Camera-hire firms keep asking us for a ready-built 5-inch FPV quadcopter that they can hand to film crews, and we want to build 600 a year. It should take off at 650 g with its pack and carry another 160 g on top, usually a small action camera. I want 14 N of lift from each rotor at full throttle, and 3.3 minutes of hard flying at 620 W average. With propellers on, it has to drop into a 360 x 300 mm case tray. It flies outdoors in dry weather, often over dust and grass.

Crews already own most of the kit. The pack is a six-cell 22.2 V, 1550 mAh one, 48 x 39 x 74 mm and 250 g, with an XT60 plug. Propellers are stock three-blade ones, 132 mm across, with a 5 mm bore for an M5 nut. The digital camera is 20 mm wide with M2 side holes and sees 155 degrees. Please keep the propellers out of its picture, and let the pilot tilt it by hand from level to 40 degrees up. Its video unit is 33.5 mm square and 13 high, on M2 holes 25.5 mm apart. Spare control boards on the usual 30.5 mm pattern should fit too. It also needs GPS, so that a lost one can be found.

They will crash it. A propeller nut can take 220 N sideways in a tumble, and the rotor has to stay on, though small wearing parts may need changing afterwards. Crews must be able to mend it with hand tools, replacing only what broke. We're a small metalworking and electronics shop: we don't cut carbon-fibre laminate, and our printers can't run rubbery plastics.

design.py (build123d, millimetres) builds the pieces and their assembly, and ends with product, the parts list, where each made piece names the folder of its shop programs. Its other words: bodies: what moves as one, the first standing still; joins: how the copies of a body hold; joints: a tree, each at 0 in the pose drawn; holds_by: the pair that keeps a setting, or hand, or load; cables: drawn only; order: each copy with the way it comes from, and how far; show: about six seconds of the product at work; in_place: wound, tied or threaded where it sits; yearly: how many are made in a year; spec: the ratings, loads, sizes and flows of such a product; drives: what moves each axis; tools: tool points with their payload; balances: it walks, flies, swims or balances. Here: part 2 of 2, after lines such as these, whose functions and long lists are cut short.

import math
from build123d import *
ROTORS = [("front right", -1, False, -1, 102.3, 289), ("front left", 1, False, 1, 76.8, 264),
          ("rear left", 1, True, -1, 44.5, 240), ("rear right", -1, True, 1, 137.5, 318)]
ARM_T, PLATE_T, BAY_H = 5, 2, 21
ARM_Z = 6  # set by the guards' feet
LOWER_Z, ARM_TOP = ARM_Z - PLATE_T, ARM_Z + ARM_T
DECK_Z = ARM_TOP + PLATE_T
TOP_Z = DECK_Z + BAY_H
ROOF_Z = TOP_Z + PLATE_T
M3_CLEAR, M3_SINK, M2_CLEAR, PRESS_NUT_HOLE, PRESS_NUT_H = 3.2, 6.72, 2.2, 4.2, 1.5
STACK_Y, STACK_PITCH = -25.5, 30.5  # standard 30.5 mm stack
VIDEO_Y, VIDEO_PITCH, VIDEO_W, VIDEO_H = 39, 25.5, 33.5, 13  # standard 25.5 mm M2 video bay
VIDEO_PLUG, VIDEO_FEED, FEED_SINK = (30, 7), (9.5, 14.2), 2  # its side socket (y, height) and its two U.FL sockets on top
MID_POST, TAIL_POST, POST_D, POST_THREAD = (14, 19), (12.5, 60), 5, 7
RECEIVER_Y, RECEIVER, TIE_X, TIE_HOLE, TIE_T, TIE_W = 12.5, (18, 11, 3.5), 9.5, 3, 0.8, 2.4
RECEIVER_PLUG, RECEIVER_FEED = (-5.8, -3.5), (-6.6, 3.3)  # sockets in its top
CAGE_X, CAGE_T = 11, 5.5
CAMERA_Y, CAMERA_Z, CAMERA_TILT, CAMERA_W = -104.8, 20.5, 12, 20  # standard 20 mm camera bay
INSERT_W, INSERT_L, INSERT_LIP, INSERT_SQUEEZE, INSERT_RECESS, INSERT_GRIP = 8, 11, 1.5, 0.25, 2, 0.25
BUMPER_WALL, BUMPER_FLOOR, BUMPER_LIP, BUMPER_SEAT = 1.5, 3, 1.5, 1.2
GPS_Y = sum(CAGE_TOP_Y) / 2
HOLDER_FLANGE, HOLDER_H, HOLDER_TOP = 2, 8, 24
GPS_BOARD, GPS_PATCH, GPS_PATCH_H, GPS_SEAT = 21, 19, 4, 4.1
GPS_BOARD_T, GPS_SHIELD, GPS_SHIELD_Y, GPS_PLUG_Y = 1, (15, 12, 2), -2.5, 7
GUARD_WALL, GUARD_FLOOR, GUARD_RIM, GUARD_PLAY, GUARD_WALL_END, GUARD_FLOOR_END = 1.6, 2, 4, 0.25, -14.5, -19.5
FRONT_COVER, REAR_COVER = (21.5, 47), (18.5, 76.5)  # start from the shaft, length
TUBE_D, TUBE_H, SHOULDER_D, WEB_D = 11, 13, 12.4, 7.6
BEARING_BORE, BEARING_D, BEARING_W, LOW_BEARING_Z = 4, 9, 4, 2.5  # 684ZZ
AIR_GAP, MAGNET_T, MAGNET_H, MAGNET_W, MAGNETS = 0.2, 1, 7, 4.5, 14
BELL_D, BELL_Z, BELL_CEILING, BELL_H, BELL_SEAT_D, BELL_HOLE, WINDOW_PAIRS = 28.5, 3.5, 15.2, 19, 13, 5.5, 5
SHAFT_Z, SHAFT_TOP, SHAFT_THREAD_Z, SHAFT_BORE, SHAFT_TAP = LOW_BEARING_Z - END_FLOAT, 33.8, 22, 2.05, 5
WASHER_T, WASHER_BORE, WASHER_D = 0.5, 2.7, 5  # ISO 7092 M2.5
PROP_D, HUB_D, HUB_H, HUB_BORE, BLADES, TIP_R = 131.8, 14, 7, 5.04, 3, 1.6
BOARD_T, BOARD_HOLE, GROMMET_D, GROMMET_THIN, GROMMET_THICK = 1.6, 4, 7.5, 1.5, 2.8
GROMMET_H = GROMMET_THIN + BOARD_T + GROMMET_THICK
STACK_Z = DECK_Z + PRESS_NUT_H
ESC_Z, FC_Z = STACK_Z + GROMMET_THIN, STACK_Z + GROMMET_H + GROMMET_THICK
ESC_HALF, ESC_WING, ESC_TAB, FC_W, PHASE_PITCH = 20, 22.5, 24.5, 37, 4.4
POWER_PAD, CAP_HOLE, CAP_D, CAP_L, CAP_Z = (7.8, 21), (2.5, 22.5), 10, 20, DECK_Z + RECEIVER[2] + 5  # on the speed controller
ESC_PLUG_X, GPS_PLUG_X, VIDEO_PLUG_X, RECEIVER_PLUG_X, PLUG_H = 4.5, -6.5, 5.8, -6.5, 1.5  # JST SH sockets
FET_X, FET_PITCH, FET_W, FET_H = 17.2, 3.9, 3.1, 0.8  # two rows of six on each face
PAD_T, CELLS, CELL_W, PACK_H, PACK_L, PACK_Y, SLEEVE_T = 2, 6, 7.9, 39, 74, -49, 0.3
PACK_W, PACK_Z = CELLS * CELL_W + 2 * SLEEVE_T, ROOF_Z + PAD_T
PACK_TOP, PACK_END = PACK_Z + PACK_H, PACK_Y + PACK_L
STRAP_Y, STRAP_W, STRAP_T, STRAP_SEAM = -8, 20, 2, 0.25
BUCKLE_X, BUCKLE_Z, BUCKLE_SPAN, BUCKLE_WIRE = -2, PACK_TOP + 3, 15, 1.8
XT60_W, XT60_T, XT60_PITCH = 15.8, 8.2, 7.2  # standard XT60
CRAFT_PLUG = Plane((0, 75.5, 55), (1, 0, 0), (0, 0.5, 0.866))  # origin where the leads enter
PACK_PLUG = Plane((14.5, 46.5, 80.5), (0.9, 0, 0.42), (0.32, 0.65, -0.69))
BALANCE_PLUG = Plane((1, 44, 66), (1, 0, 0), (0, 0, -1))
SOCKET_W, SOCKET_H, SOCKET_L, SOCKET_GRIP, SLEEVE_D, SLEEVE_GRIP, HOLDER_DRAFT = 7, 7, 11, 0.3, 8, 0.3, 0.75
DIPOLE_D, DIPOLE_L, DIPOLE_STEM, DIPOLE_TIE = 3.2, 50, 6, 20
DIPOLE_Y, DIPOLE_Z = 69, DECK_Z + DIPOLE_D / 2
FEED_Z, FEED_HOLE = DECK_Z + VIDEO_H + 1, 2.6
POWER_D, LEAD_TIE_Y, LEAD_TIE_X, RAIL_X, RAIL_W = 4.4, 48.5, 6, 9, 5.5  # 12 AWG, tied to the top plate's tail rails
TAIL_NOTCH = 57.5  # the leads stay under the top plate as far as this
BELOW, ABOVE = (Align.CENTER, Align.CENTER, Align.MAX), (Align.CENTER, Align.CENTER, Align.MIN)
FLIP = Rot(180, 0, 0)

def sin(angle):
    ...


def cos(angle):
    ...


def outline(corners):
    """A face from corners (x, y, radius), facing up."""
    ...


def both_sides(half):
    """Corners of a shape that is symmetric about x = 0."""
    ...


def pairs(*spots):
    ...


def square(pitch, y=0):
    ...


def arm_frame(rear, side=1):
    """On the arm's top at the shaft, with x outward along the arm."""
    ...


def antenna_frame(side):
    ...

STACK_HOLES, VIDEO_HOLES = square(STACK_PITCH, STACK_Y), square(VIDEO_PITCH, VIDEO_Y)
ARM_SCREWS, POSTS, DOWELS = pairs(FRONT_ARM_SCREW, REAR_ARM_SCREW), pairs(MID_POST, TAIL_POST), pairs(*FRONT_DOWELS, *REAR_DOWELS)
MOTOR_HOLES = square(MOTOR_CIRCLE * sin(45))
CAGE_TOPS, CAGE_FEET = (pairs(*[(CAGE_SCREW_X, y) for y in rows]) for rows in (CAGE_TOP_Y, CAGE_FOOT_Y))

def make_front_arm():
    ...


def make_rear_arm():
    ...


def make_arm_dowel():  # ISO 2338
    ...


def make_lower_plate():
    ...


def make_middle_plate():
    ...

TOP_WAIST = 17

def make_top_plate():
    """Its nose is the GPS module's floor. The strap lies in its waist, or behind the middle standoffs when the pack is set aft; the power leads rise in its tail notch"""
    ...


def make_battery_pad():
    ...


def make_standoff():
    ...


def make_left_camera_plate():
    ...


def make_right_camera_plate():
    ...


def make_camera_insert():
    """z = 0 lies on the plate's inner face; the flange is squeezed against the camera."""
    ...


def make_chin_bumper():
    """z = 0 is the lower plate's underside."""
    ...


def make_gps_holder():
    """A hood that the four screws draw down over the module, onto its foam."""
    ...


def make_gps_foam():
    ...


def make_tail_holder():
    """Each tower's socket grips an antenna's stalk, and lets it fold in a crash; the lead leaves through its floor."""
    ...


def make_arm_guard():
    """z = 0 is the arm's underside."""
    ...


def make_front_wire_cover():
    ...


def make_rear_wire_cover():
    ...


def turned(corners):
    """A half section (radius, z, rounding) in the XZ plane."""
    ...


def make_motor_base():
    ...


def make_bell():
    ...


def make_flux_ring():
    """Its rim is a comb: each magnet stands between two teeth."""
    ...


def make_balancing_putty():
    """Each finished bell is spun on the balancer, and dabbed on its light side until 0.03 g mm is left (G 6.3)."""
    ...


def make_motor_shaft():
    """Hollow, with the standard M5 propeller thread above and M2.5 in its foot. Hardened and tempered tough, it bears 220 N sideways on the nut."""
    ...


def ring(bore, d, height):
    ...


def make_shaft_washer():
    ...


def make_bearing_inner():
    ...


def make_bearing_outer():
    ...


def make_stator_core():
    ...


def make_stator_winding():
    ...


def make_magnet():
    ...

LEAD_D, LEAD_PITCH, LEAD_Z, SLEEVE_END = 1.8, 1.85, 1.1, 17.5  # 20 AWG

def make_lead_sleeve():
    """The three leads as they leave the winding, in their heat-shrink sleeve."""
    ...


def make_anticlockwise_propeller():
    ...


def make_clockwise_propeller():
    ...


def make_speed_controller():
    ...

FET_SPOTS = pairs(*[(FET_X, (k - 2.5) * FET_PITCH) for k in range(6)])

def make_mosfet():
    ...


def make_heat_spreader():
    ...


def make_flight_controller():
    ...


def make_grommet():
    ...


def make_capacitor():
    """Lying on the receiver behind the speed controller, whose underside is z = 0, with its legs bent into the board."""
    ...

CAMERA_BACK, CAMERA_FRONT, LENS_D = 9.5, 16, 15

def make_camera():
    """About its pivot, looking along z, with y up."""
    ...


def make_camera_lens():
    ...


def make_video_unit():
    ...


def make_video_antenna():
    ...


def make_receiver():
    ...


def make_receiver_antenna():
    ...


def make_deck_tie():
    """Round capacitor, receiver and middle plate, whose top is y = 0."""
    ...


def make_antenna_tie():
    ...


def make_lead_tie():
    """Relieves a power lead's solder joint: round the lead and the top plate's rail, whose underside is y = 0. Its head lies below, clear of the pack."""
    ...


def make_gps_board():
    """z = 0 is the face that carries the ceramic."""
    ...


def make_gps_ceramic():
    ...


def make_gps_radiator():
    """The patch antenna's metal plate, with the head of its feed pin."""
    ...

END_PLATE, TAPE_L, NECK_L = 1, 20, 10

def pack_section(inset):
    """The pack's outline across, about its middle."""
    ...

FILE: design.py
def across_pack(along):
    return Plane.XZ.offset(-along)


def make_pack_cells():
    """The pack's pieces start at the middle of its front end and run along y."""
    with BuildPart() as piece:
        with BuildSketch(across_pack(SLEEVE_T + END_PLATE)):
            with GridLocations(CELL_W, 0, CELLS, 1):
                RectangleRounded(CELL_W, PACK_H - 2 * SLEEVE_T, 2.8)
        extrude(amount=SLEEVE_T + END_PLATE + TAPE_L - PACK_L)
    return piece.part


def make_pack_end_plate():
    with BuildPart() as piece:
        extrude(across_pack(SLEEVE_T) * pack_section(SLEEVE_T), amount=-END_PLATE)
    return piece.part


def make_pack_head():
    """The cells' tab ends, bound in glass tape."""
    with BuildPart() as piece:
        extrude(across_pack(PACK_L - TAPE_L) * pack_section(SLEEVE_T), amount=-TAPE_L)
        fillet(piece.edges().group_by(Axis.Y)[-1], 2)
    return piece.part


def make_pack_sleeve():
    """Clear shrink sleeve, drawn in over the front end and to a neck round the leads."""
    with BuildPart() as piece:
        for inset, mode in ((0, Mode.ADD), (SLEEVE_T, Mode.SUBTRACT)):
            extrude(across_pack(inset) * pack_section(inset), amount=inset - PACK_L, mode=mode)
            neck = outline(both_sides([(12 - inset, inset - 6, 3 - inset), (12 - inset, 24.5 - inset, 3 - inset)]))
            loft([across_pack(PACK_L) * pack_section(inset), across_pack(PACK_L + NECK_L) * neck], mode=mode)
        with BuildSketch(Plane.XZ):
            add(outline(both_sides([(19.3, -16.8, 13), (19.3, 15.8, 13)])))
        extrude(amount=-SLEEVE_T, mode=Mode.SUBTRACT)
    return piece.part


def make_strap():
    """In place round pack and top plate: sewn round one bar of the buckle, and led back over the other onto its own pile."""
    side, top, t = PACK_W / 2, PACK_TOP, STRAP_T
    left, right = BUCKLE_X - BUCKLE_SPAN / 2, BUCKLE_X + BUCKLE_SPAN / 2
    eye = BUCKLE_Z - top
    outer = [(left + eye, top, eye - 0.4), (left + eye, top + 2 * eye, eye - 0.4), (-18, top + 4.2, 0.5), (-18, top + 2.8, 0), (-side - 3, top + 2.4, 6), (-side - 2.6, PACK_Z - 1.5, 4), (-TOP_WAIST - 1, TOP_Z - t, 3),
             (TOP_WAIST + 1, TOP_Z - t, 3), (side + t, PACK_Z - 1.5, 4), (side + t, PACK_Z + 3, 0), (side + 2 * t, PACK_Z + 3, 0.5), (side + 2 * t + 1.6, top + 2, 11), (13, top + 8.2, 16),
             (right - eye, top + 2 * eye - 0.2, eye - 0.6), (right - eye, top, eye - 0.6)]
    inner = [(side, top, 3), (side, PACK_Z, 1), (TOP_WAIST + 0.3, TOP_Z, 0), (-TOP_WAIST - 0.3, TOP_Z, 0), (-side, PACK_Z, 1), (-side, top, 3)]
    with BuildPart() as piece:
        with BuildSketch(Plane.XZ):
            add(outline(outer + inner))
            add(outline([(right, top + t, 0), (side + t, top + t, 5), (side + t, top - 16, 0), (side + t + 1.4, top + 0.5, 9), (13, top + 6.2, 14), (right, top + 3.9, 0)]), mode=Mode.SUBTRACT)
            with Locations((left, BUCKLE_Z), (right, BUCKLE_Z)):
                Circle(BUCKLE_WIRE / 2 + 0.05, mode=Mode.SUBTRACT)
        extrude(amount=STRAP_W / 2, both=True)
        with BuildSketch(Plane.XZ):  # the facing's stitched hems
            add(outline(outer + inner))
            offset(amount=-STRAP_SEAM, mode=Mode.SUBTRACT)
            with Locations((left - 12, top + 3)):
                Rectangle(PACK_W, 12, align=(Align.MIN, Align.MIN), mode=Mode.INTERSECT)
        hem = extrude(amount=STRAP_SEAM, both=True, mode=Mode.PRIVATE)
        with GridLocations(0, STRAP_W - 3, 1, 2):
            add(hem, mode=Mode.SUBTRACT)
    return piece.part


def make_buckle():
    x, y = BUCKLE_SPAN / 2, STRAP_W / 2 + 2.2
    with BuildPart() as piece:
        with BuildSketch(Plane.XZ):
            with Locations((x, 0)):
                Circle(BUCKLE_WIRE / 2)
        sweep(path=outline(both_sides([(x, -y, 2), (x, y, 2)])).outer_wire())
    return piece.part


def xt60_section(inset=0):
    """Keyed by two cut corners."""
    x, y = XT60_W / 2 - inset, XT60_T / 2 - inset
    return outline([(-x, -y, 0.5), (x - 2.6, -y, 0.5), (x, -y + 2.6, 0.5), (x, y - 2.6, 0.5), (x - 2.6, y, 0.5), (-x, y, 0.5)])


XT60_CAP, XT60_POLES = 11.5, pairs((XT60_PITCH / 2, 0))


def cap_scallops():
    """The two round tongues by which the plug's body reaches into its cap on each face."""
    with BuildPart() as tongues:
        with BuildSketch(Plane.XZ):
            with Locations(*pairs((XT60_PITCH / 2, XT60_CAP + 2.8))):
                Circle(4)
            with Locations((0, XT60_CAP)):
                Rectangle(XT60_W, 4, align=(Align.CENTER, Align.MAX), mode=Mode.INTERSECT)
        extrude(amount=XT60_T, both=True)
    return tongues.part


def make_craft_plug():
    tongues = cap_scallops()
    with BuildPart() as piece:
        extrude(xt60_section(), amount=XT60_CAP)
        add(tongues, mode=Mode.INTERSECT)
        extrude(Pos(0, 0, XT60_CAP) * xt60_section(), amount=12.5)
        extrude(Pos(0, 0, XT60_CAP + 4.5) * xt60_section(0.9), amount=8, mode=Mode.SUBTRACT)
        with Locations(*[(-1, way * XT60_T / 2, XT60_CAP + 2.2) for way in (1, -1)]):  # grip recesses
            Box(11, 0.6, 2.2, mode=Mode.SUBTRACT)
        with Locations(*[(x, y, XT60_CAP - 4) for x, y in XT60_POLES]):
            Cylinder(1.75, 15.5, align=ABOVE)
    return piece.part


def make_plug_cap():
    tongues = cap_scallops()
    with BuildPart() as piece:
        extrude(xt60_section(-0.2), amount=XT60_CAP)
        chamfer(piece.edges().group_by(Axis.Z)[0], 0.4)
        add(tongues, mode=Mode.SUBTRACT)
        with Locations(*XT60_POLES):
            Hole(2.4)
    return piece.part


def make_pack_plug():
    with BuildPart() as piece:
        extrude(xt60_section(), amount=8)
        extrude(Pos(0, 0, 8) * xt60_section(1), amount=7.5)
        extrude(xt60_section(0.8), amount=2, mode=Mode.SUBTRACT)
        with Locations(*[(x, y, 15.5) for x, y in XT60_POLES]):
            Cylinder(1.75, 7.5, align=BELOW, mode=Mode.SUBTRACT)
    return piece.part


def make_balance_plug():  # standard JST XH, seven poles
    with BuildPart() as piece:
        Box(18.2, 4.1, 7.5, align=ABOVE)
        Box(19.8, 4.1, 1, align=ABOVE)
        with Locations((0, 0, 7.5)):
            with GridLocations(2.5, 0, CELLS + 1, 1):
                Box(1, 1, 4, align=BELOW, mode=Mode.SUBTRACT)
    return piece.part


# ================================================================ screws and nuts
def screw(d, length, head, key, depth):
    """head: its half section from the shank outward, up to the axis."""
    with BuildPart() as piece:
        revolve(turned([(0, -length), (0.38 * d, -length), (d / 2, 0.12 * d - length)] + head), Axis.Z)
        with BuildSketch(Plane.XY.offset(head[-1][1])):
            RegularPolygon(key / 2, 6, major_radius=False)
        extrude(amount=-depth, mode=Mode.SUBTRACT)
    return piece.part


def make_button_screw(d, length):  # ISO 7380
    rim, height, key = {3: (2.85, 1.65, 2), 2.5: (2.35, 1.4, 1.5)}[d]
    return screw(d, length, [(d / 2, 0), (rim, 0), (rim, 0.15 * height), (0.8 * rim, 0.75 * height, 1.5), (0.42 * rim, height), (0, height)], key, 0.63 * height)


def make_sunk_screw(length):  # ISO 10642 M3
    return screw(3, length, [(1.5, 1.5 - M3_SINK / 2), (M3_SINK / 2, 0), (0, 0)], 2, 1.3)


def make_cap_screw(length):  # ISO 4762 M2
    return screw(2, length, [(1, 0), (1.9, 0), (1.9, 1.8), (1.7, 2), (0, 2)], 1.5, 1.1)


def make_press_nut():
    with BuildPart() as piece:
        Cylinder(6.3 / 2, PRESS_NUT_H, align=ABOVE)
        Cylinder(PRESS_NUT_HOLE / 2, 0.9, align=BELOW)
        Hole(1.5)
    return piece.part


def make_stack_nut():  # ISO 4032 M3
    with BuildPart() as piece:
        with BuildSketch():
            RegularPolygon(5.5 / 2, 6, major_radius=False)
            Circle(1.5, mode=Mode.SUBTRACT)
        extrude(amount=2.4)
    return piece.part


PROP_NUT_H, PROP_NUT_D = 7.1, 11.8


def make_propeller_nut():  # DIN 6926 M5
    with BuildPart() as piece:
        with BuildSketch():
            RegularPolygon(8 / 2, 6, major_radius=False)
        extrude(amount=4.6)
        revolve(turned([(0, 0), (PROP_NUT_D / 2, 0), (PROP_NUT_D / 2, 1), (3.9, 1.8), (3.9, PROP_NUT_H, 0.9), (0, PROP_NUT_H)]), Axis.Z)
        with Locations((0, 0, PROP_NUT_H)):  # the rolled rim over its nylon ring
            Cylinder(3, 0.3, align=BELOW, mode=Mode.SUBTRACT)
        Hole(2.5)
    return piece.part


# ================================================================ places
FEET = [arm_frame(rear, side) for _, side, rear, _, _, _ in ROTORS]
BELLS = [Location(foot.position, (0, 0, rotor[5])) for foot, rotor in zip(FEET, ROTORS)]
PROPS = [Location(foot.position + Vector(0, 0, BELL_H), (0, 0, rotor[4])) for foot, rotor in zip(FEET, ROTORS)]
BEARINGS = [foot * Pos(0, 0, z) for foot in FEET for z in (LOW_BEARING_Z, TUBE_H - BEARING_W)]
ARMS = [Pos(0, 0, ARM_Z + ARM_T / 2) * Rot(0, turn, 0) for turn in (0, 180)]
CAMERA = Plane((0, CAMERA_Y, CAMERA_Z), (1, 0, 0), (0, -cos(CAMERA_TILT), sin(CAMERA_TILT)))
INSERTS = [Plane((side * CAGE_X, CAMERA_Y, CAMERA_Z), (0, 1, 0), (side, 0, 0)).location for side in (1, -1)]
PACK, GPS = Pos(0, PACK_Y, PACK_Z + PACK_H / 2), Pos(0, GPS_Y, ROOF_Z + GPS_SEAT)

if __name__ == "__main__":
    front_arm, rear_arm, standoff, insert, guard = make_front_arm(), make_rear_arm(), make_standoff(), make_camera_insert(), make_arm_guard()
    front_cover, rear_cover, sleeve = make_front_wire_cover(), make_rear_wire_cover(), make_lead_sleeve()
    base, bell, flux_ring, shaft, washer = make_motor_base(), make_bell(), make_flux_ring(), make_motor_shaft(), make_shaft_washer()
    core, winding, magnet, inner_ring, outer_ring = make_stator_core(), make_stator_winding(), make_magnet(), make_bearing_inner(), make_bearing_outer()
    clockwise, anticlockwise, propeller_nut = make_clockwise_propeller(), make_anticlockwise_propeller(), make_propeller_nut()
    press_nut, stack_nut, grommet, antenna = make_press_nut(), make_stack_nut(), make_grommet(), make_video_antenna()
    m3 = {length: make_button_screw(3, length) for length in (8, 10, 12, 25)}
    shaft_screw, camera_screw, video_screw, camera_washer = make_button_screw(2.5, 4), make_cap_screw(8), make_cap_screw(6), ring(M2_CLEAR, 5, 0.3)
    sunk_screw, antenna_tie, lead_tie, dowel, mosfet, putty = make_sunk_screw(8), make_antenna_tie(), make_lead_tie(), make_arm_dowel(), make_mosfet(), make_balancing_putty()
    assembly = Compound(children=[
        Pos(0, 0, LOWER_Z) * make_lower_plate(),  # Lower plate-1
        *[place * front_arm for place in ARMS],  # Front arm
        *[place * rear_arm for place in ARMS],  # Rear arm
        *[Pos(x, y, LOWER_Z) * dowel for x, y in DOWELS],  # Arm dowel
        Pos(0, 0, ARM_TOP) * make_middle_plate(),  # Middle plate-1
        *[Pos(x, y, DECK_Z) * press_nut for x, y in STACK_HOLES + ARM_SCREWS],  # Press nut
        *[Pos(x, y, LOWER_Z) * FLIP * m3[12] for x, y in ARM_SCREWS],  # Arm screw
        *[Pos(x, y, LOWER_Z) * FLIP * m3[25] for x, y in STACK_HOLES],  # Stack screw
        *[Pos(x, y, DECK_Z) * standoff for x, y in POSTS],  # Standoff
        Pos(0, 0, TOP_Z) * make_top_plate(),  # Top plate-1
        *[Pos(x, y, ARM_TOP) * FLIP * m3[8] for x, y in POSTS],  # Short screw
        *[Pos(x, y, ROOF_Z) * sunk_screw for x, y in pairs(MID_POST)],  # Deck screw
        *[Pos(x, y, ROOF_Z) * m3[8] for x, y in pairs(TAIL_POST)],  # Short screw
        *[Pos(x, y, LOWER_Z) * FLIP * m3[8] for x, y in CAGE_FEET[2:]],  # Short screw
        *[Pos(x, y, LOWER_Z - BUMPER_SEAT) * FLIP * m3[10] for x, y in CAGE_FEET[:2]],  # Chin screw
        *[Pos(x, y, ROOF_Z + HOLDER_FLANGE) * m3[10] for x, y in CAGE_TOPS[:2]],  # Front holder screw
        *[Pos(x, y, ROOF_Z + HOLDER_FLANGE) * m3[10] for x, y in CAGE_TOPS[2:]],  # Rear holder screw
        Pos(CAGE_X, 0, 0) * make_left_camera_plate(),  # Left camera plate-1
        Pos(-CAGE_X, 0, 0) * make_right_camera_plate(),  # Right camera plate-1
        *[place * insert for place in INSERTS],  # Camera insert
        CAMERA.location * make_camera(),  # Camera-1
        CAMERA.location * make_camera_lens(),  # Camera lens-1
        *[place * Pos(0, 0, CAGE_T - INSERT_RECESS) * camera_washer for place in INSERTS],  # Camera washer
        *[place * Pos(0, 0, CAGE_T - INSERT_RECESS + 0.3) * camera_screw for place in INSERTS],  # Camera screw
        Pos(0, 0, LOWER_Z) * make_chin_bumper(),  # Chin bumper-1
        Pos(0, GPS_Y, ROOF_Z) * make_gps_holder(),  # GPS holder-1
        Pos(0, GPS_Y + GPS_SHIELD_Y, ROOF_Z) * make_gps_foam(),  # GPS foam-1
        GPS * make_gps_board(),  # GPS board-1
        GPS * make_gps_ceramic(),  # GPS ceramic-1
        GPS * Pos(0, 0, GPS_PATCH_H) * make_gps_radiator(),  # GPS radiator-1
        *[foot * Pos(0, 0, -ARM_T) * guard for foot in FEET],  # Arm guard
        *[foot * Pos(-FRONT_COVER[0], 0) * front_cover for foot in FEET[:2]],  # Front wire cover
        *[foot * Pos(-REAR_COVER[0], 0) * rear_cover for foot in FEET[2:]],  # Rear wire cover
        *[foot * Pos(x, y, -ARM_T - GUARD_FLOOR) * FLIP * m3[10] for foot in FEET for x, y in MOTOR_HOLES],  # Motor screw
        *[foot * base for foot in FEET],  # Motor base
        *[foot * core for foot in FEET],  # Stator core
        *[foot * winding for foot in FEET],  # Stator winding
        *[foot * sleeve for foot in FEET],  # Lead sleeve
        *[place * outer_ring for place in BEARINGS],  # Bearing outer ring
        *[place * inner_ring for place in BEARINGS],  # Bearing inner ring
        *[place * shaft for place in BELLS],  # Motor shaft
        *[place * bell for place in BELLS],  # Bell
        *[place * flux_ring for place in BELLS],  # Flux ring
        *[place * Rot(0, 0, 360 * k / MAGNETS) * magnet for place in BELLS for k in range(MAGNETS)],  # Magnet
        *[place * putty for place in BELLS],  # Balancing putty
        *[place * Pos(0, 0, SHAFT_Z - WASHER_T) * washer for place in BELLS],  # Shaft washer
        *[place * Pos(0, 0, SHAFT_Z - WASHER_T) * FLIP * shaft_screw for place in BELLS],  # Shaft screw
        *[place * clockwise for place in PROPS[0::2]],  # Clockwise propeller
        *[place * anticlockwise for place in PROPS[1::2]],  # Anticlockwise propeller
        *[place * Pos(0, 0, HUB_H) * propeller_nut for place in PROPS],  # Propeller nut
        Pos(0, STACK_Y, ESC_Z) * make_speed_controller(),  # Speed controller-1
        Pos(0, STACK_Y, ESC_Z) * make_capacitor(),  # Capacitor-1
        *[Pos(x, STACK_Y + y, ESC_Z + BOARD_T) * mosfet for x, y in FET_SPOTS],  # Upper MOSFET
        Pos(0, STACK_Y, ESC_Z + BOARD_T + FET_H) * make_heat_spreader(),  # Heat spreader-1
        Pos(0, STACK_Y, FC_Z) * make_flight_controller(),  # Flight controller-1
        *[Pos(x, y, STACK_Z) * grommet for x, y in STACK_HOLES],  # Grommet
        *[Pos(x, y, STACK_Z + 2 * GROMMET_H) * FLIP * grommet for x, y in STACK_HOLES],  # Grommet
        *[Pos(x, y, STACK_Z + 2 * GROMMET_H) * stack_nut for x, y in STACK_HOLES],  # Stack nut
        Pos(0, VIDEO_Y, DECK_Z) * make_video_unit(),  # Video unit-1
        *[Pos(x, y, ARM_TOP) * FLIP * video_screw for x, y in VIDEO_HOLES],  # Video screw
        Pos(0, RECEIVER_Y, DECK_Z) * make_receiver(),  # Receiver-1
        Pos(0, RECEIVER_Y, DECK_Z) * Rot(90, 0, 0) * make_deck_tie(),  # Deck tie-1
        Pos(0, 0, 0) * make_tail_holder(),  # Tail holder-1
        *[antenna_frame(side).location * antenna for side in (1, -1)],  # Video antenna
        Pos(0, DIPOLE_Y, DIPOLE_Z) * make_receiver_antenna(),  # Receiver antenna-1
        *[Pos(side * DIPOLE_TIE, DIPOLE_Y, DIPOLE_Z + (SOCKET_H - DIPOLE_D) / 2) * Plane.YZ.location * antenna_tie for side in (1, -1)],  # Antenna tie
        *[Pos(0, LEAD_TIE_Y, TOP_Z) * Rot(90, turn, 0) * lead_tie for turn in (0, 180)],  # Lead tie
        Pos(0, 0, ROOF_Z) * make_battery_pad(),  # Battery pad-1
        PACK * make_pack_cells(),  # Pack cells-1
        PACK * make_pack_end_plate(),  # Pack end plate-1
        PACK * make_pack_head(),  # Pack head-1
        PACK * make_pack_sleeve(),  # Pack sleeve-1
        Pos(0, STRAP_Y, 0) * make_strap(),  # Strap-1
        Pos(BUCKLE_X, STRAP_Y, BUCKLE_Z) * make_buckle(),  # Buckle-1
        CRAFT_PLUG.location * make_craft_plug(),  # Craft plug-1
        CRAFT_PLUG.location * make_plug_cap(),  # Plug cap-1
        PACK_PLUG.location * make_pack_plug(),  # Pack plug-1
        BALANCE_PLUG.location * make_balance_plug(),  # Balance plug-1
    ])


# ================================================================ product
UP, DOWN, FORE, AFT = [0, 0, 1], [0, 0, -1], [0, -1, 0], [0, 1, 0]
MOTORS = range(1, len(ROTORS) + 1)


def copies(name, first, last=None):
    return [f"{name}-{k}" for k in range(first, (last or first) + 1)]


def of_motor(name, motor, each=1):
    return copies(name, (motor - 1) * each + 1, motor * each)


def propeller_of(motor):
    return f"{'Anticlockwise' if ROTORS[motor - 1][3] > 0 else 'Clockwise'} propeller-{(motor + 1) // 2}"


def arm_of(motor, what="arm"):
    _, side, rear = ROTORS[motor - 1][:3]
    return f"{'Rear' if rear else 'Front'} {what}-{(1 if side > 0 else 2) if what == 'arm' else (motor - 1) % 2 + 1}"


def made(folder, material, finish, **more):
    return {"folder": folder, "material": material, "finish": finish, **more}


def bought(name, material, finish, grams, **more):
    return {"bought": name, "material": material, "finish": finish, "grams": grams, **more}


def thread(d, pitch, start, end, male=False):
    return {"male": male, "d": d, "pitch": pitch, "from": list(start), "to": list(end)}


def put(names, way, travel=30):
    return {"put": [names] if isinstance(names, str) else names, "from": list(way), "travel": travel}


def tied(names):
    return {"put": names, "in_place": "tied"}


def point(place, at, way, body="frame"):
    """A cable's point and direction, given in a place's own coordinates."""
    start = (place * Pos(*at)).position
    return [body, list(start), list(((place * Pos(Vector(*at) + Vector(*way))).position - start).normalized())]


def cable(d, finish, *through):
    return {"d": d, "finish": finish, "through": [p if isinstance(p[0], str) else point(Location(), *p) for p in through]}


def phase_lead(motor, lane):
    """From the winding along the arm to a pad on the speed controller's edge; lane 0 lies nearest the body."""
    _, side, rear = ROTORS[motor - 1][:3]
    foot, fore = FEET[motor - 1], 1 if rear else -1
    across, (start, length) = side * fore * (1 - lane) * LEAD_PITCH, REAR_COVER if rear else FRONT_COVER
    pad_y = STACK_Y + fore * (2.5 - lane) * PHASE_PITCH
    way = [point(foot, (-SLEEVE_END, across, LEAD_Z), (-1, 0, 0)), point(foot, (-start - length, across, LEAD_Z), (-1, 0, 0))]
    if lane:
        way.append(((side * (ESC_WING + 0.6 + lane), pad_y + fore * 7, ARM_TOP + 2.6), (-side * 0.15, -fore, 0.4)))
    return cable(LEAD_D, BLACK, *way, ((side * (ESC_WING + 0.3), pad_y, ESC_Z + 1), (-side * 0.2, -fore * 0.7, 0.7)))


BAY_LANE = TOP_Z - STRAP_T - POWER_D / 2 - 0.2  # under the strap


def power_lead(side, finish):
    (x, y), under = POWER_PAD, TOP_Z - POWER_D / 2 - 0.5
    return cable(POWER_D, finish, ((side * x, STACK_Y + y, ESC_Z + BOARD_T + POWER_D / 2 - 0.3), (0, 1, 0.1)), ((side * x, 21, BAY_LANE), AFT), ((side * LEAD_TIE_X, LEAD_TIE_Y, under), (-side * 0.1, 1, 0.05)),
                 ((side * 5, TAIL_NOTCH, under), (-side * 0.1, 1, 0.05)), ((side * 4, 69.5, 39), (-side * 0.05, 0.45, 0.9)),
                 point(CRAFT_PLUG.location, (side * XT60_PITCH / 2, 0, 0), UP), point(CRAFT_PLUG.location, (side * XT60_PITCH / 2, 0, XT60_CAP - 4), UP))


def feed_lead(side):
    """From a video antenna's foot, in a loop behind the video unit, onto the socket in its top."""
    foot, (x, y), top = antenna_frame(side).location, VIDEO_FEED, DECK_Z + VIDEO_H
    return cable(1.1, "grey plastic", point(foot, (0, 0, 0), DOWN), point(foot, (0, 0, -4), DOWN), ((side * 1.9, 59.9, 18.6), (-side * 0.5, -0.85, 0.1)), ((side * 0.6, 57.1, 20.9), (-side * 0.1, -0.45, 0.9)),
                 ((side * 3.5, 56.5, top + 0.5), (side * 0.9, -0.1, 0.4)), ((side * x, VIDEO_Y + y, top - FEED_SINK + 1.7), (side * 0.5, -1, -0.3)))


def balance_lead(k):
    x = k - CELLS / 2
    return cable(1.4, BLACK, ((4 * x, PACK_END, PACK_TOP - 6), (-0.1 * x, 0.7, 0.7)), ((1.45 * x + 1, PACK_END + NECK_L, PACK_TOP + 0.5), (0, 1, 0.3)),
                 point(BALANCE_PLUG.location, (2.5 * x, 0, 0), UP))

def harness(colours, rows, *through):
    """28 AWG wires, side by side at the 1 mm pitch of their plugs, and in so many rows between them."""
    def beside(k, rows, at, way):
        across = Vector(way[1], -way[0], 0).normalized() if way[0] else Vector(1, 0, 0)
        return Vector(at) + across * (k // rows - (len(colours) / rows - 1) / 2) + Vector(0, 0, k % rows - (rows - 1) / 2), way
    return [cable(0.8, colour, *[beside(k, rows if 0 < n < len(through) - 1 else 1, *spot) for n, spot in enumerate(through)]) for k, colour in enumerate(colours)]


ESC_PLUG_Z, FC_PLUG_Z = ESC_Z + BOARD_T + PLUG_H, FC_Z + BOARD_T + PLUG_H
FC_FRONT, FC_REAR, VIDEO_FRONT = STACK_Y - FC_W / 2, STACK_Y + FC_W / 2, VIDEO_Y - VIDEO_W / 2
YELLOW, TURQUOISE, RED, BLACK_ANODISED = "#ffc20e plastic", "#45c6d8 plastic", "#e02a30 plastic", "black anodised"
BLACK, WHITE = "black rubber", "white plastic"
SERIAL = [RED, BLACK, WHITE, YELLOW]
MOTOR = "2306 brushless motor stator, 12 slots, 1700 rpm/V, 25.2 V 35 A"
PACK_NAME = "LiPo battery pack 6S 22.2 V 1550 mAh 120C with XT60 and balance lead"
CAMERA_NAME, GPS_NAME = "digital FPV camera, 20 mm, 155 degrees, fed by the video unit", "GPS module 5 V with 19 mm patch antenna"
MOSFETS = copies("Upper MOSFET", 1, len(FET_SPOTS))
STRAP_NAME, PLUG_NAME = "hook-and-loop battery strap 20 x 250 with steel buckle", "XT60H plug with cap, 60 A, 180 A in bursts"


def motor_steps(m):
    inner, outer = of_motor("Bearing inner ring", m, 2), of_motor("Bearing outer ring", m, 2)
    return [{"group": f"bell {m}", "steps": [{"put": [f"Flux ring-{m}"]}, put(f"Bell-{m}", UP, 15), put(of_motor("Magnet", m, MAGNETS), DOWN, 12), put(f"Motor shaft-{m}", DOWN, 35),
                                             put(f"Balancing putty-{m}", DOWN, 5)]},
            {"group": f"motor {m}", "steps": [{"put": [f"Motor base-{m}"]}, put([inner[0], outer[0]], DOWN, 10), put([inner[1], outer[1]], UP, 10), put([f"Stator core-{m}", f"Stator winding-{m}", f"Lead sleeve-{m}"], UP, 15),
                                              put(f"@bell {m}", UP, 20), put(f"Shaft washer-{m}", DOWN, 8), put(f"Shaft screw-{m}", DOWN, 10)]},
            put(f"@motor {m}", UP), put(f"Arm guard-{m}", DOWN, 12), put(of_motor("Motor screw", m, 4), DOWN, 15)]


product = {
    "name": "Five-inch deadcat FPV quadcopter",
    "yearly": 600,
    "pieces": {
        "Lower plate": made("lower_plate", "aluminium 7075-T6", BLACK_ANODISED),
        "Middle plate": made("middle_plate", "aluminium 6061-T6", BLACK_ANODISED),  # soft enough to flow into the press nuts
        "Top plate": made("top_plate", "aluminium 7075-T6", BLACK_ANODISED),
        "Front arm": made("front_arm", "aluminium 7075-T6", BLACK_ANODISED),
        "Rear arm": made("rear_arm", "aluminium 7075-T6", BLACK_ANODISED),
        "Left camera plate": made("left_camera_plate", "aluminium 7075-T6", "aluminium"),
        "Right camera plate": made("right_camera_plate", "aluminium 7075-T6", "aluminium"),
        "Camera insert": made("camera_insert", "silicone", "black rubber"),
        "Chin bumper": made("chin_bumper", "TPU", "black plastic"),
        "GPS holder": made("gps_holder", "PETG", "black plastic"),
        "GPS foam": made("gps_foam", "foam", "black rubber"),
        "Tail holder": made("tail_holder", "TPU", "black plastic"),
        "Arm guard": made("arm_guard", "TPU", TURQUOISE),
        "Front wire cover": made("front_wire_cover", "PVC", "#2e2a27 plastic"),
        "Rear wire cover": made("rear_wire_cover", "PVC", "#2e2a27 plastic"),
        "Battery pad": made("battery_pad", "rubber", "black rubber"),
        "Motor base": made("motor_base", "aluminium 7075-T6", BLACK_ANODISED),
        "Bell": made("bell", "aluminium 7075-T6", BLACK_ANODISED),
        "Flux ring": made("flux_ring", "mild steel S235", "nickel"),
        "Motor shaft": made("motor_shaft", "stainless steel 420", "stainless steel"),
        "Heat spreader": made("heat_spreader", "aluminium 6063-T6", BLACK_ANODISED),
        "Speed controller": made("speed_controller", "FR4", "black plastic"),
        "Flight controller": made("flight_controller", "FR4", "black plastic"),
        # stock propellers, balanced as sold; their yellow polycarbonate is translucent
        **{f"{hand} propeller": bought(f"three-blade propeller 5.2 x 3.6 inch, M5 bore, {hand.lower()}", "PC", YELLOW, 4.1) for hand in ("Clockwise", "Anticlockwise")},
        "Standoff": bought("round aluminium standoff M3 x 21, 5 across", "aluminium 6061-T6", BLACK_ANODISED, 0.8,
                           threads=[thread(3, 0.5, (0, 0, 0), (0, 0, POST_THREAD)), thread(3, 0.5, (0, 0, BAY_H), (0, 0, BAY_H - POST_THREAD))]),
        "Shaft washer": bought("ISO 7092 M2.5 brass washer", "brass", "brass", 0.06),
        "Arm dowel": {"bought": "ISO2338 2.5x8"},
        "Upper MOSFET": bought("MOSFET NTTFS1D4N04XM, 40 V, 1.4 milliohm", "epoxy", "black plastic", 0.03),
        "Balancing putty": bought("two-part epoxy balancing putty", "epoxy", "#3d6fc4 plastic", 0.02),
        "Stator core": bought(MOTOR, "electrical steel M270-35A", "#4c8a3a paint", 8.3),
        "Stator winding": bought(MOTOR, "copper", "copper", 6.5),
        "Magnet": bought("N52H arc magnet 7 x 4.5 x 1", "neodymium", "nickel", 0.23),
        "Bearing outer ring": {"bought": "BEARING 684"},
        "Bearing inner ring": {"bought": "BEARING 684"},
        "Lead sleeve": bought(MOTOR, "PVC", "black rubber", 0.3),
        "Propeller nut": bought("DIN 6926 M5 flanged lock nut", "steel", "blackened steel", 2, threads=[thread(5, 0.8, (0, 0, 0), (0, 0, PROP_NUT_H))]),
        "Press nut": {"bought": "CLINCH M3", "finish": "blackened steel"},
        "Arm screw": {"bought": "ISO7380 M3x12"},
        "Stack screw": {"bought": "ISO7380 M3x25"},
        "Short screw": {"bought": "ISO7380 M3x8"},
        "Deck screw": {"bought": "ISO10642 M3x8"},
        "Chin screw": {"bought": "ISO7380 M3x10"},
        "Motor screw": {"bought": "ISO7380 M3x10"},
        "Front holder screw": {"bought": "ISO7380 M3x10", "finish": "nickel"},
        "Rear holder screw": {"bought": "ISO7380 M3x10", "finish": "nickel"},
        "Shaft screw": {"bought": "ISO7380 M2.5x4"},
        "Camera screw": {"bought": "ISO4762 M2x8"},
        "Camera washer": {"bought": "ISO7089 M2"},
        "Video screw": {"bought": "ISO4762 M2x6"},
        "Stack nut": {"bought": "ISO4032 M3", "material": "PA6", "finish": "black plastic"},
        "Grommet": bought("silicone stack grommet M3", "silicone", "#4aa3d0 plastic", 0.14),
        "Capacitor": bought("low-ESR capacitor 560 uF 35 V, 10 x 20", "aluminium", "black plastic", 2.5),
        "Camera": bought(CAMERA_NAME, "aluminium", "#1b1b1c plastic", 15, threads=[thread(2, 0.4, (side * CAMERA_W / 2, 0, 0), (side * (CAMERA_W / 2 - 4.5), 0, 0)) for side in (1, -1)]),
        "Camera lens": bought(CAMERA_NAME, "glass", "#07090a paint", 1),
        "Video unit": bought("digital video transmitter 7.4 to 26.4 V, 9 W", "aluminium", "dark grey paint", 16, threads=[thread(2, 0.4, (x, y, 0), (x, y, 5)) for x, y in square(VIDEO_PITCH)]),
        "Video antenna": bought("5.8 GHz video antenna with U.FL lead", "ABS", "#252525 plastic", 2.1),
        "Receiver": bought("2.4 GHz ELRS radio receiver 5 V, sleeved", "FR4", "black plastic", 1.2),
        "Receiver antenna": bought("2.4 GHz T antenna with U.FL lead", "ABS", "black plastic", 0.8),
        **{f"{name} tie": bought(f"cable tie 2.4 x 100 for the {name.lower()}, cut short", "PA6", "black plastic", 0.15, flexible=True) for name in ("Deck", "Antenna", "Lead")},
        "GPS board": bought(GPS_NAME, "FR4", "black plastic", 2),
        "GPS ceramic": bought(GPS_NAME, "ceramic", "#c9794e paint", 5.5),
        "GPS radiator": bought(GPS_NAME, "silver", "#eeeae0 paint", 0.1),
        # one pack; its head is the cells' last 20 mm under tape, and weighs as they do
        "Pack cells": bought(PACK_NAME, "aluminium", "aluminium", 190),
        "Pack head": bought(PACK_NAME, "PET", "#e6e6da plastic", 48),
        "Pack end plate": bought(PACK_NAME, "PET", "#1e1e20 plastic", 2),
        "Pack sleeve": bought(PACK_NAME, "PVC", "clear", 5),
        "Pack plug": bought("XT60 socket on the pack's leads", "PA6", "#f5b01a plastic", 4),
        "Balance plug": bought("JST XH 7-pole plug on the pack's balance lead", "PA6", "white plastic", 0.7),
        "Craft plug": bought(PLUG_NAME, "PA6", "#ffc414 plastic", 3.6),
        "Plug cap": bought(PLUG_NAME, "PA6", "#4b4a4c plastic", 1),
        "Strap": bought(STRAP_NAME, "fabric", "#1a191b fabric", 6),
        "Buckle": bought(STRAP_NAME, "steel", "nickel", 1.5),
    },
    "bodies": {
        "frame": [],
        **{f"{ROTORS[m - 1][0]} rotor": [f"{name}-{m}" for name in ("Motor shaft", "Bell", "Flux ring", "Shaft washer", "Shaft screw", "Propeller nut", "Balancing putty")]
           + [propeller_of(m)] + of_motor("Magnet", m, MAGNETS) + of_motor("Bearing inner ring", m, 2) for m in MOTORS},
        "camera": ["Camera-1", "Camera lens-1"] + copies("Camera screw", 1, 2) + copies("Camera washer", 1, 2),
    },
    "joins": [
        *[[nut, "Middle plate-1", "press"] for nut in copies("Press nut", 1, 8)],
        *[[dowel, "Lower plate-1", "press"] for dowel in copies("Arm dowel", 1, 8)],
        # a light press against the web, without retaining compound, so that a hand puller draws them
        *[[bearing, f"Motor base-{m}", "press"] for m in MOTORS for bearing in of_motor("Bearing outer ring", m, 2)],
        # the shaft is a close push fit in the inner rings, so that the bell comes off after its screw
        *[[bearing, f"Motor shaft-{m}", "press"] for m in MOTORS for bearing in of_motor("Bearing inner ring", m, 2)],
        *[[magnet, f"Flux ring-{m}", "glue"] for m in MOTORS for magnet in of_motor("Magnet", m, MAGNETS)],
        *[[f"{a}-{m}", f"{b}-{m}", how] for m in MOTORS for a, b, how in (("Stator core", "Motor base", "glue"), ("Flux ring", "Bell", "press"), ("Motor shaft", "Bell", "press"),
                                                                          ("Balancing putty", "Flux ring", "glue"))],
        *[[f"Shaft screw-{m}", f"Motor shaft-{m}", "glue"] for m in MOTORS],
        *[[screw, f"Motor base-{m}", "glue"] for m in MOTORS for screw in of_motor("Motor screw", m, 4)],
        *[[screw, "Camera-1", "glue"] for screw in copies("Camera screw", 1, 2)],
        *[[arm_of(m, "wire cover"), arm_of(m), "glue"] for m in MOTORS], ["Battery pad-1", "Top plate-1", "glue"], ["Receiver-1", "Middle plate-1", "glue"], ["GPS foam-1", "Top plate-1", "glue"],
        ["Camera insert-1", "Left camera plate-1", "press"], ["Camera insert-2", "Right camera plate-1", "press"],
        ["Capacitor-1", "Speed controller-1", "solder"],
        # the spreader is bonded with thermal epoxy
        *[[mosfet, other, how] for mosfet in MOSFETS for other, how in (("Speed controller-1", "solder"), ("Heat spreader-1", "glue"))],
        *[[gripped, "Tail holder-1", "press"] for gripped in copies("Video antenna", 1, 2) + copies("Standoff", 3, 4)],
        *[[tie, "Tail holder-1", "tie"] for tie in copies("Antenna tie", 1, 2)],
        ["Deck tie-1", "Receiver-1", "tie"], ["Deck tie-1", "Capacitor-1", "tie"], *[[tie, "Top plate-1", "tie"] for tie in copies("Lead tie", 1, 2)],
        # the strap closes by hook and loop, and is opened for each pack
        ["Strap-1", "Top plate-1", "tie"], ["Strap-1", "Pack sleeve-1", "tie"],
    ],
    "joints": [
        *[{"name": rotor[0], "type": "hinge", "on": "frame", "moves": f"{rotor[0]} rotor", "at": list(foot.position + Vector(0, 0, TUBE_H - BEARING_W)), "axis": [0, 0, rotor[3]]} for rotor, foot in zip(ROTORS, FEET)],
        # used from 0 to 40 degrees up; the barrel meets the lower plate at -15 and the top plate at 46
        {"name": "camera tilt", "type": "hinge", "on": "frame", "moves": "camera", "at": [0, CAMERA_Y, CAMERA_Z], "axis": [-1, 0, 0], "range": [-15 - CAMERA_TILT, 46 - CAMERA_TILT], "holds_by": ["Camera insert-1", "Camera-1"]},
    ],
    # Direct drive, 5.6 mN m an ampere: 20 A lasting, 35 A at full throttle, 30,000 rpm under the propeller
    "drives": [{"joint": ROTORS[m - 1][0], "by": [f"Stator core-{m}", f"Flux ring-{m}"], "rated": 0.11, "peak": 0.2, "speed": 180000, "brake": False} for m in MOTORS],
    # The GPS takes the nose's four screws, so the strap carries the payload, over the centre of lift: an action camera on the pack (the 20 x 400 strap from the box), or the heavier 2500 mAh pack
    "tools": [{"on": "Pack sleeve-1", "at": [0, STRAP_Y, PACK_TOP], "payload_kg": 0.16}],
    "balances": True,
    # Rails:
    #   pack 22.2 V (25.2 full), 140 A for seconds, 28 A mean: XT60 and 12 AWG leads to the speed controller. The plug is the only switch, and stands pulled; disarming by radio stops the motors.
    #     Such a craft has no fuse and its pack no protection chip: the flight controller measures voltage and current, and warns the pilot
    #     A 26 V suppressor on each board and the capacitor take the braking surge; the MOSFETs bear 40 V and the converters 36 V
    #   10 V 0.2 A and from it 3.3 V 0.05 A, made on the speed controller: gate drivers and their processors
    #   9 V 1.5 A, made on the flight controller: video unit (1 A), and from it the camera
    #   5 V 1.5 A, made on the flight controller: receiver, GPS, and the 3.3 V of processor, gyroscope, barometer and log memory (0.4 A in all). Converter and USB each feed it through a diode
    # Each motor: six 1.4 milliohm MOSFETs of the speed controller, 55 A (all four bridges lose 7 W at 20 A), through three 20 AWG leads, 35 A at most; position from back-EMF on the same leads, braking by the bridge
    # Motor commands, current signal and pack voltage: 8-wire harness. Receiver, GPS and video unit: one serial port and harness each
    "cables": [
        *[phase_lead(m, lane) for m in MOTORS for lane in range(3)],
        power_lead(-1, RED), power_lead(1, BLACK),
        # the pack's own leads
        cable(POWER_D, RED, ((-17, PACK_END, PACK_TOP - 5), (0.7, 0.65, 0.2)), ((-7.3, PACK_END + NECK_L + 1, PACK_TOP + 0.8), (0.2, 0.3, 0.95)), ((0, 43.5, 90), (0.9, 0.45, 0)),
              point(PACK_PLUG.location, (-XT60_PITCH / 2, 0, 2), UP)),
        cable(POWER_D, BLACK, ((17, PACK_END, PACK_TOP - 5), (-0.7, 0.7, 0.15)), ((6.5, PACK_END + NECK_L + 2, PACK_TOP + 0.8), (-0.55, 0.2, 0.8)), ((7.5, 41, 92.5), (0.8, 0.55, 0.2)),
              point(PACK_PLUG.location, (XT60_PITCH / 2, 0, 2), UP)),
        *[balance_lead(k) for k in range(CELLS + 1)],
        # harness between the boards: ground, pack, four motor commands, current signal and a spare
        *harness([BLACK, RED] + [WHITE] * 6, 1, ((ESC_PLUG_X, STACK_Y - ESC_HALF + 0.5, ESC_PLUG_Z), FORE), ((ESC_PLUG_X, STACK_Y - ESC_HALF - 3.5, (ESC_PLUG_Z + FC_PLUG_Z) / 2), UP), ((ESC_PLUG_X, FC_FRONT + 0.5, FC_PLUG_Z), AFT)),
        # harnesses to the GPS, the video unit and the receiver: supply, ground and serial lines
        *harness(SERIAL, 1, ((GPS_PLUG_X, FC_FRONT + 0.5, FC_PLUG_Z), FORE), ((GPS_PLUG_X, -57, FC_PLUG_Z + 2), (0, -0.8, 0.6)), ((GPS_PLUG_X, GPS_Y + GPS_PLUG_Y, ROOF_Z + GPS_SEAT - 3.9), (0, -0.3, 1))),
        *harness((SERIAL + [BLACK, WHITE])[::-1], 2, ((VIDEO_PLUG_X, FC_REAR - 0.5, FC_PLUG_Z), (0.3, 1, 0)), ((13.5, 5, 26), (0.7, 1, -0.3)), ((21.5, 22, DECK_Z + VIDEO_PLUG[1] + 1), (0.2, 1, -0.2)),
                 ((VIDEO_W / 2 - 1, VIDEO_PLUG[0], DECK_Z + VIDEO_PLUG[1]), (-1, 0, 0))),
        *harness(SERIAL[::-1], 2, ((RECEIVER_PLUG_X, FC_REAR - 0.5, FC_PLUG_Z), (-0.3, 1, 0)), ((-11.5, 3, 24.5), (-0.2, 0.8, -0.6)), ((RECEIVER_PLUG[0] - 0.5, RECEIVER_Y + RECEIVER_PLUG[1], DECK_Z + RECEIVER[2]), (0, 0.3, -1))),
        # the camera's coaxial bundle, with slack for the tilt
        cable(2.4, BLACK, point(CAMERA.location, (0, 0, -CAMERA_BACK), DOWN, "camera"), ((0, -80, 18), (0, 1, 0.4)), ((0, -45, BAY_LANE), AFT), ((0, 14, BAY_LANE), AFT), ((0, VIDEO_FRONT + 9, DECK_Z + VIDEO_H - 1.2), (0, 1, -0.2))),
        # antenna leads
        feed_lead(1), feed_lead(-1),
        cable(1.1, "grey plastic", ((RECEIVER_FEED[0], RECEIVER_Y + RECEIVER_FEED[1], DECK_Z + RECEIVER[2] - 0.3), (-0.3, 0, 1)), ((-11, VIDEO_FRONT + 1, FEED_Z), (-0.1, 1, 0)), ((-9, VIDEO_Y, FEED_Z), (0.3, 1, 0)), ((0, TAIL_POST[1] - 3, FEED_Z), AFT),
              ((0, DIPOLE_Y - 5, FEED_Z), AFT), ((0, DIPOLE_Y, FEED_Z - 5), DOWN), ((0, DIPOLE_Y, DIPOLE_Z + DIPOLE_STEM), DOWN)),
    ],
    "order": [
        {"group": "deck", "steps": [{"put": ["Middle plate-1"]}, put(copies("Press nut", 1, 8), UP, 5), put(copies("Standoff", 1, 4), UP, 10), put(copies("Short screw", 1, 4), DOWN, 12),
                                    put("Video unit-1", UP), put(copies("Video screw", 1, 4), DOWN, 10), put("Receiver-1", UP)]},
        # the dowels hold each arm in place until the deck is screwed on
        {"put": ["Lower plate-1"]}, put(copies("Arm dowel", 1, 8), UP, 10), *[put(arm_of(m), UP, 10) for m in MOTORS], put("@deck", UP, 10),
        put(copies("Arm screw", 1, 4), DOWN, 15), put(copies("Stack screw", 1, 4), DOWN, 30),
        {"group": "camera cage", "steps": [{"put": ["Camera-1", "Camera lens-1"]}, put("Camera insert-1", [1, 0, 0], 10), put("Camera insert-2", [-1, 0, 0], 10), put("Left camera plate-1", [1, 0, 0], 10), put("Right camera plate-1", [-1, 0, 0], 10),
                                           *[put(f"Camera {name}-{k}", [side, 0, 0], 12) for name in ("washer", "screw") for k, side in ((1, 1), (2, -1))]]},
        put("@camera cage", UP, 40), put(copies("Short screw", 7, 8), DOWN, 12), put("Chin bumper-1", DOWN, 8), put(copies("Chin screw", 1, 2), DOWN, 15),
        *[step for m in MOTORS for step in motor_steps(m)],
        # with the bay still open, the three antenna leads are threaded through the holder and pressed onto their sockets from above
        put("Tail holder-1", UP), put("Receiver antenna-1", DOWN, 8), tied(copies("Antenna tie", 1, 2)),
        *[put(f"Video antenna-{k}", antenna_frame(side).z_dir, 20) for k, side in ((1, 1), (2, -1))],
        # the power leads and motor leads are soldered on before the flight controller covers their pads
        {"group": "power board", "steps": [{"put": ["Speed controller-1"]}, put(MOSFETS, UP, 5), put("Heat spreader-1", UP, 8), put("Capacitor-1", UP, 12), put(copies("Grommet", 1, 4), UP, 8)]},
        put("@power board", UP), put(["Craft plug-1", "Plug cap-1"], UP), tied(["Deck tie-1"]), put([arm_of(m, "wire cover") for m in MOTORS], UP, 10),
        {"group": "control board", "steps": [{"put": ["Flight controller-1"]}, put(copies("Grommet", 5, 8), DOWN, 8)]},
        put("@control board", UP), put(copies("Stack nut", 1, 4), UP, 10),
        put("Top plate-1", UP, 40), put(copies("Deck screw", 1, 2) + copies("Short screw", 5, 6), UP, 12), tied(copies("Lead tie", 1, 2)),
        put("GPS foam-1", UP, 8), put(["GPS board-1", "GPS ceramic-1", "GPS radiator-1"], UP, 12), put("GPS holder-1", UP, 15),
        put(copies("Front holder screw", 1, 2) + copies("Rear holder screw", 1, 2), UP, 15), put("Battery pad-1", UP, 10),
        *[{"put": [propeller_of(m)], "path": [[0, 0, 16], [ROTORS[m - 1][1] * 40, 0, 0], [0, 0, 30]]} for m in MOTORS], put(copies("Propeller nut", 1, 4), UP, 12),
        put(["Pack cells-1", "Pack head-1", "Pack end plate-1", "Pack sleeve-1"], UP, 50), put(["Pack plug-1", "Balance plug-1"], UP),
        put("Buckle-1", UP), {"put": ["Strap-1"], "in_place": "wound"},
    ],
    "show": [
        {"move": {"camera tilt": 25}, "seconds": 1},
        *[{"move": {rotor[0]: 360 * n for rotor, n in zip(ROTORS, turns)}, "seconds": 1.2, "steady": True} for turns in ((1, 1, 1, 1), (4, 4, 4, 4), (6, 6, 8, 8), (10, 8, 12, 10))],
        {"move": {"camera tilt": 0}, "seconds": 0.7},
    ],
    "spec": {"grams": 650, "volts": 22.2, "watts": 620, "run_hours": 0.055,
             "loads": [{"on": f"Motor base-{m}", "newtons": 14, "way": UP} for m in MOTORS]},
}
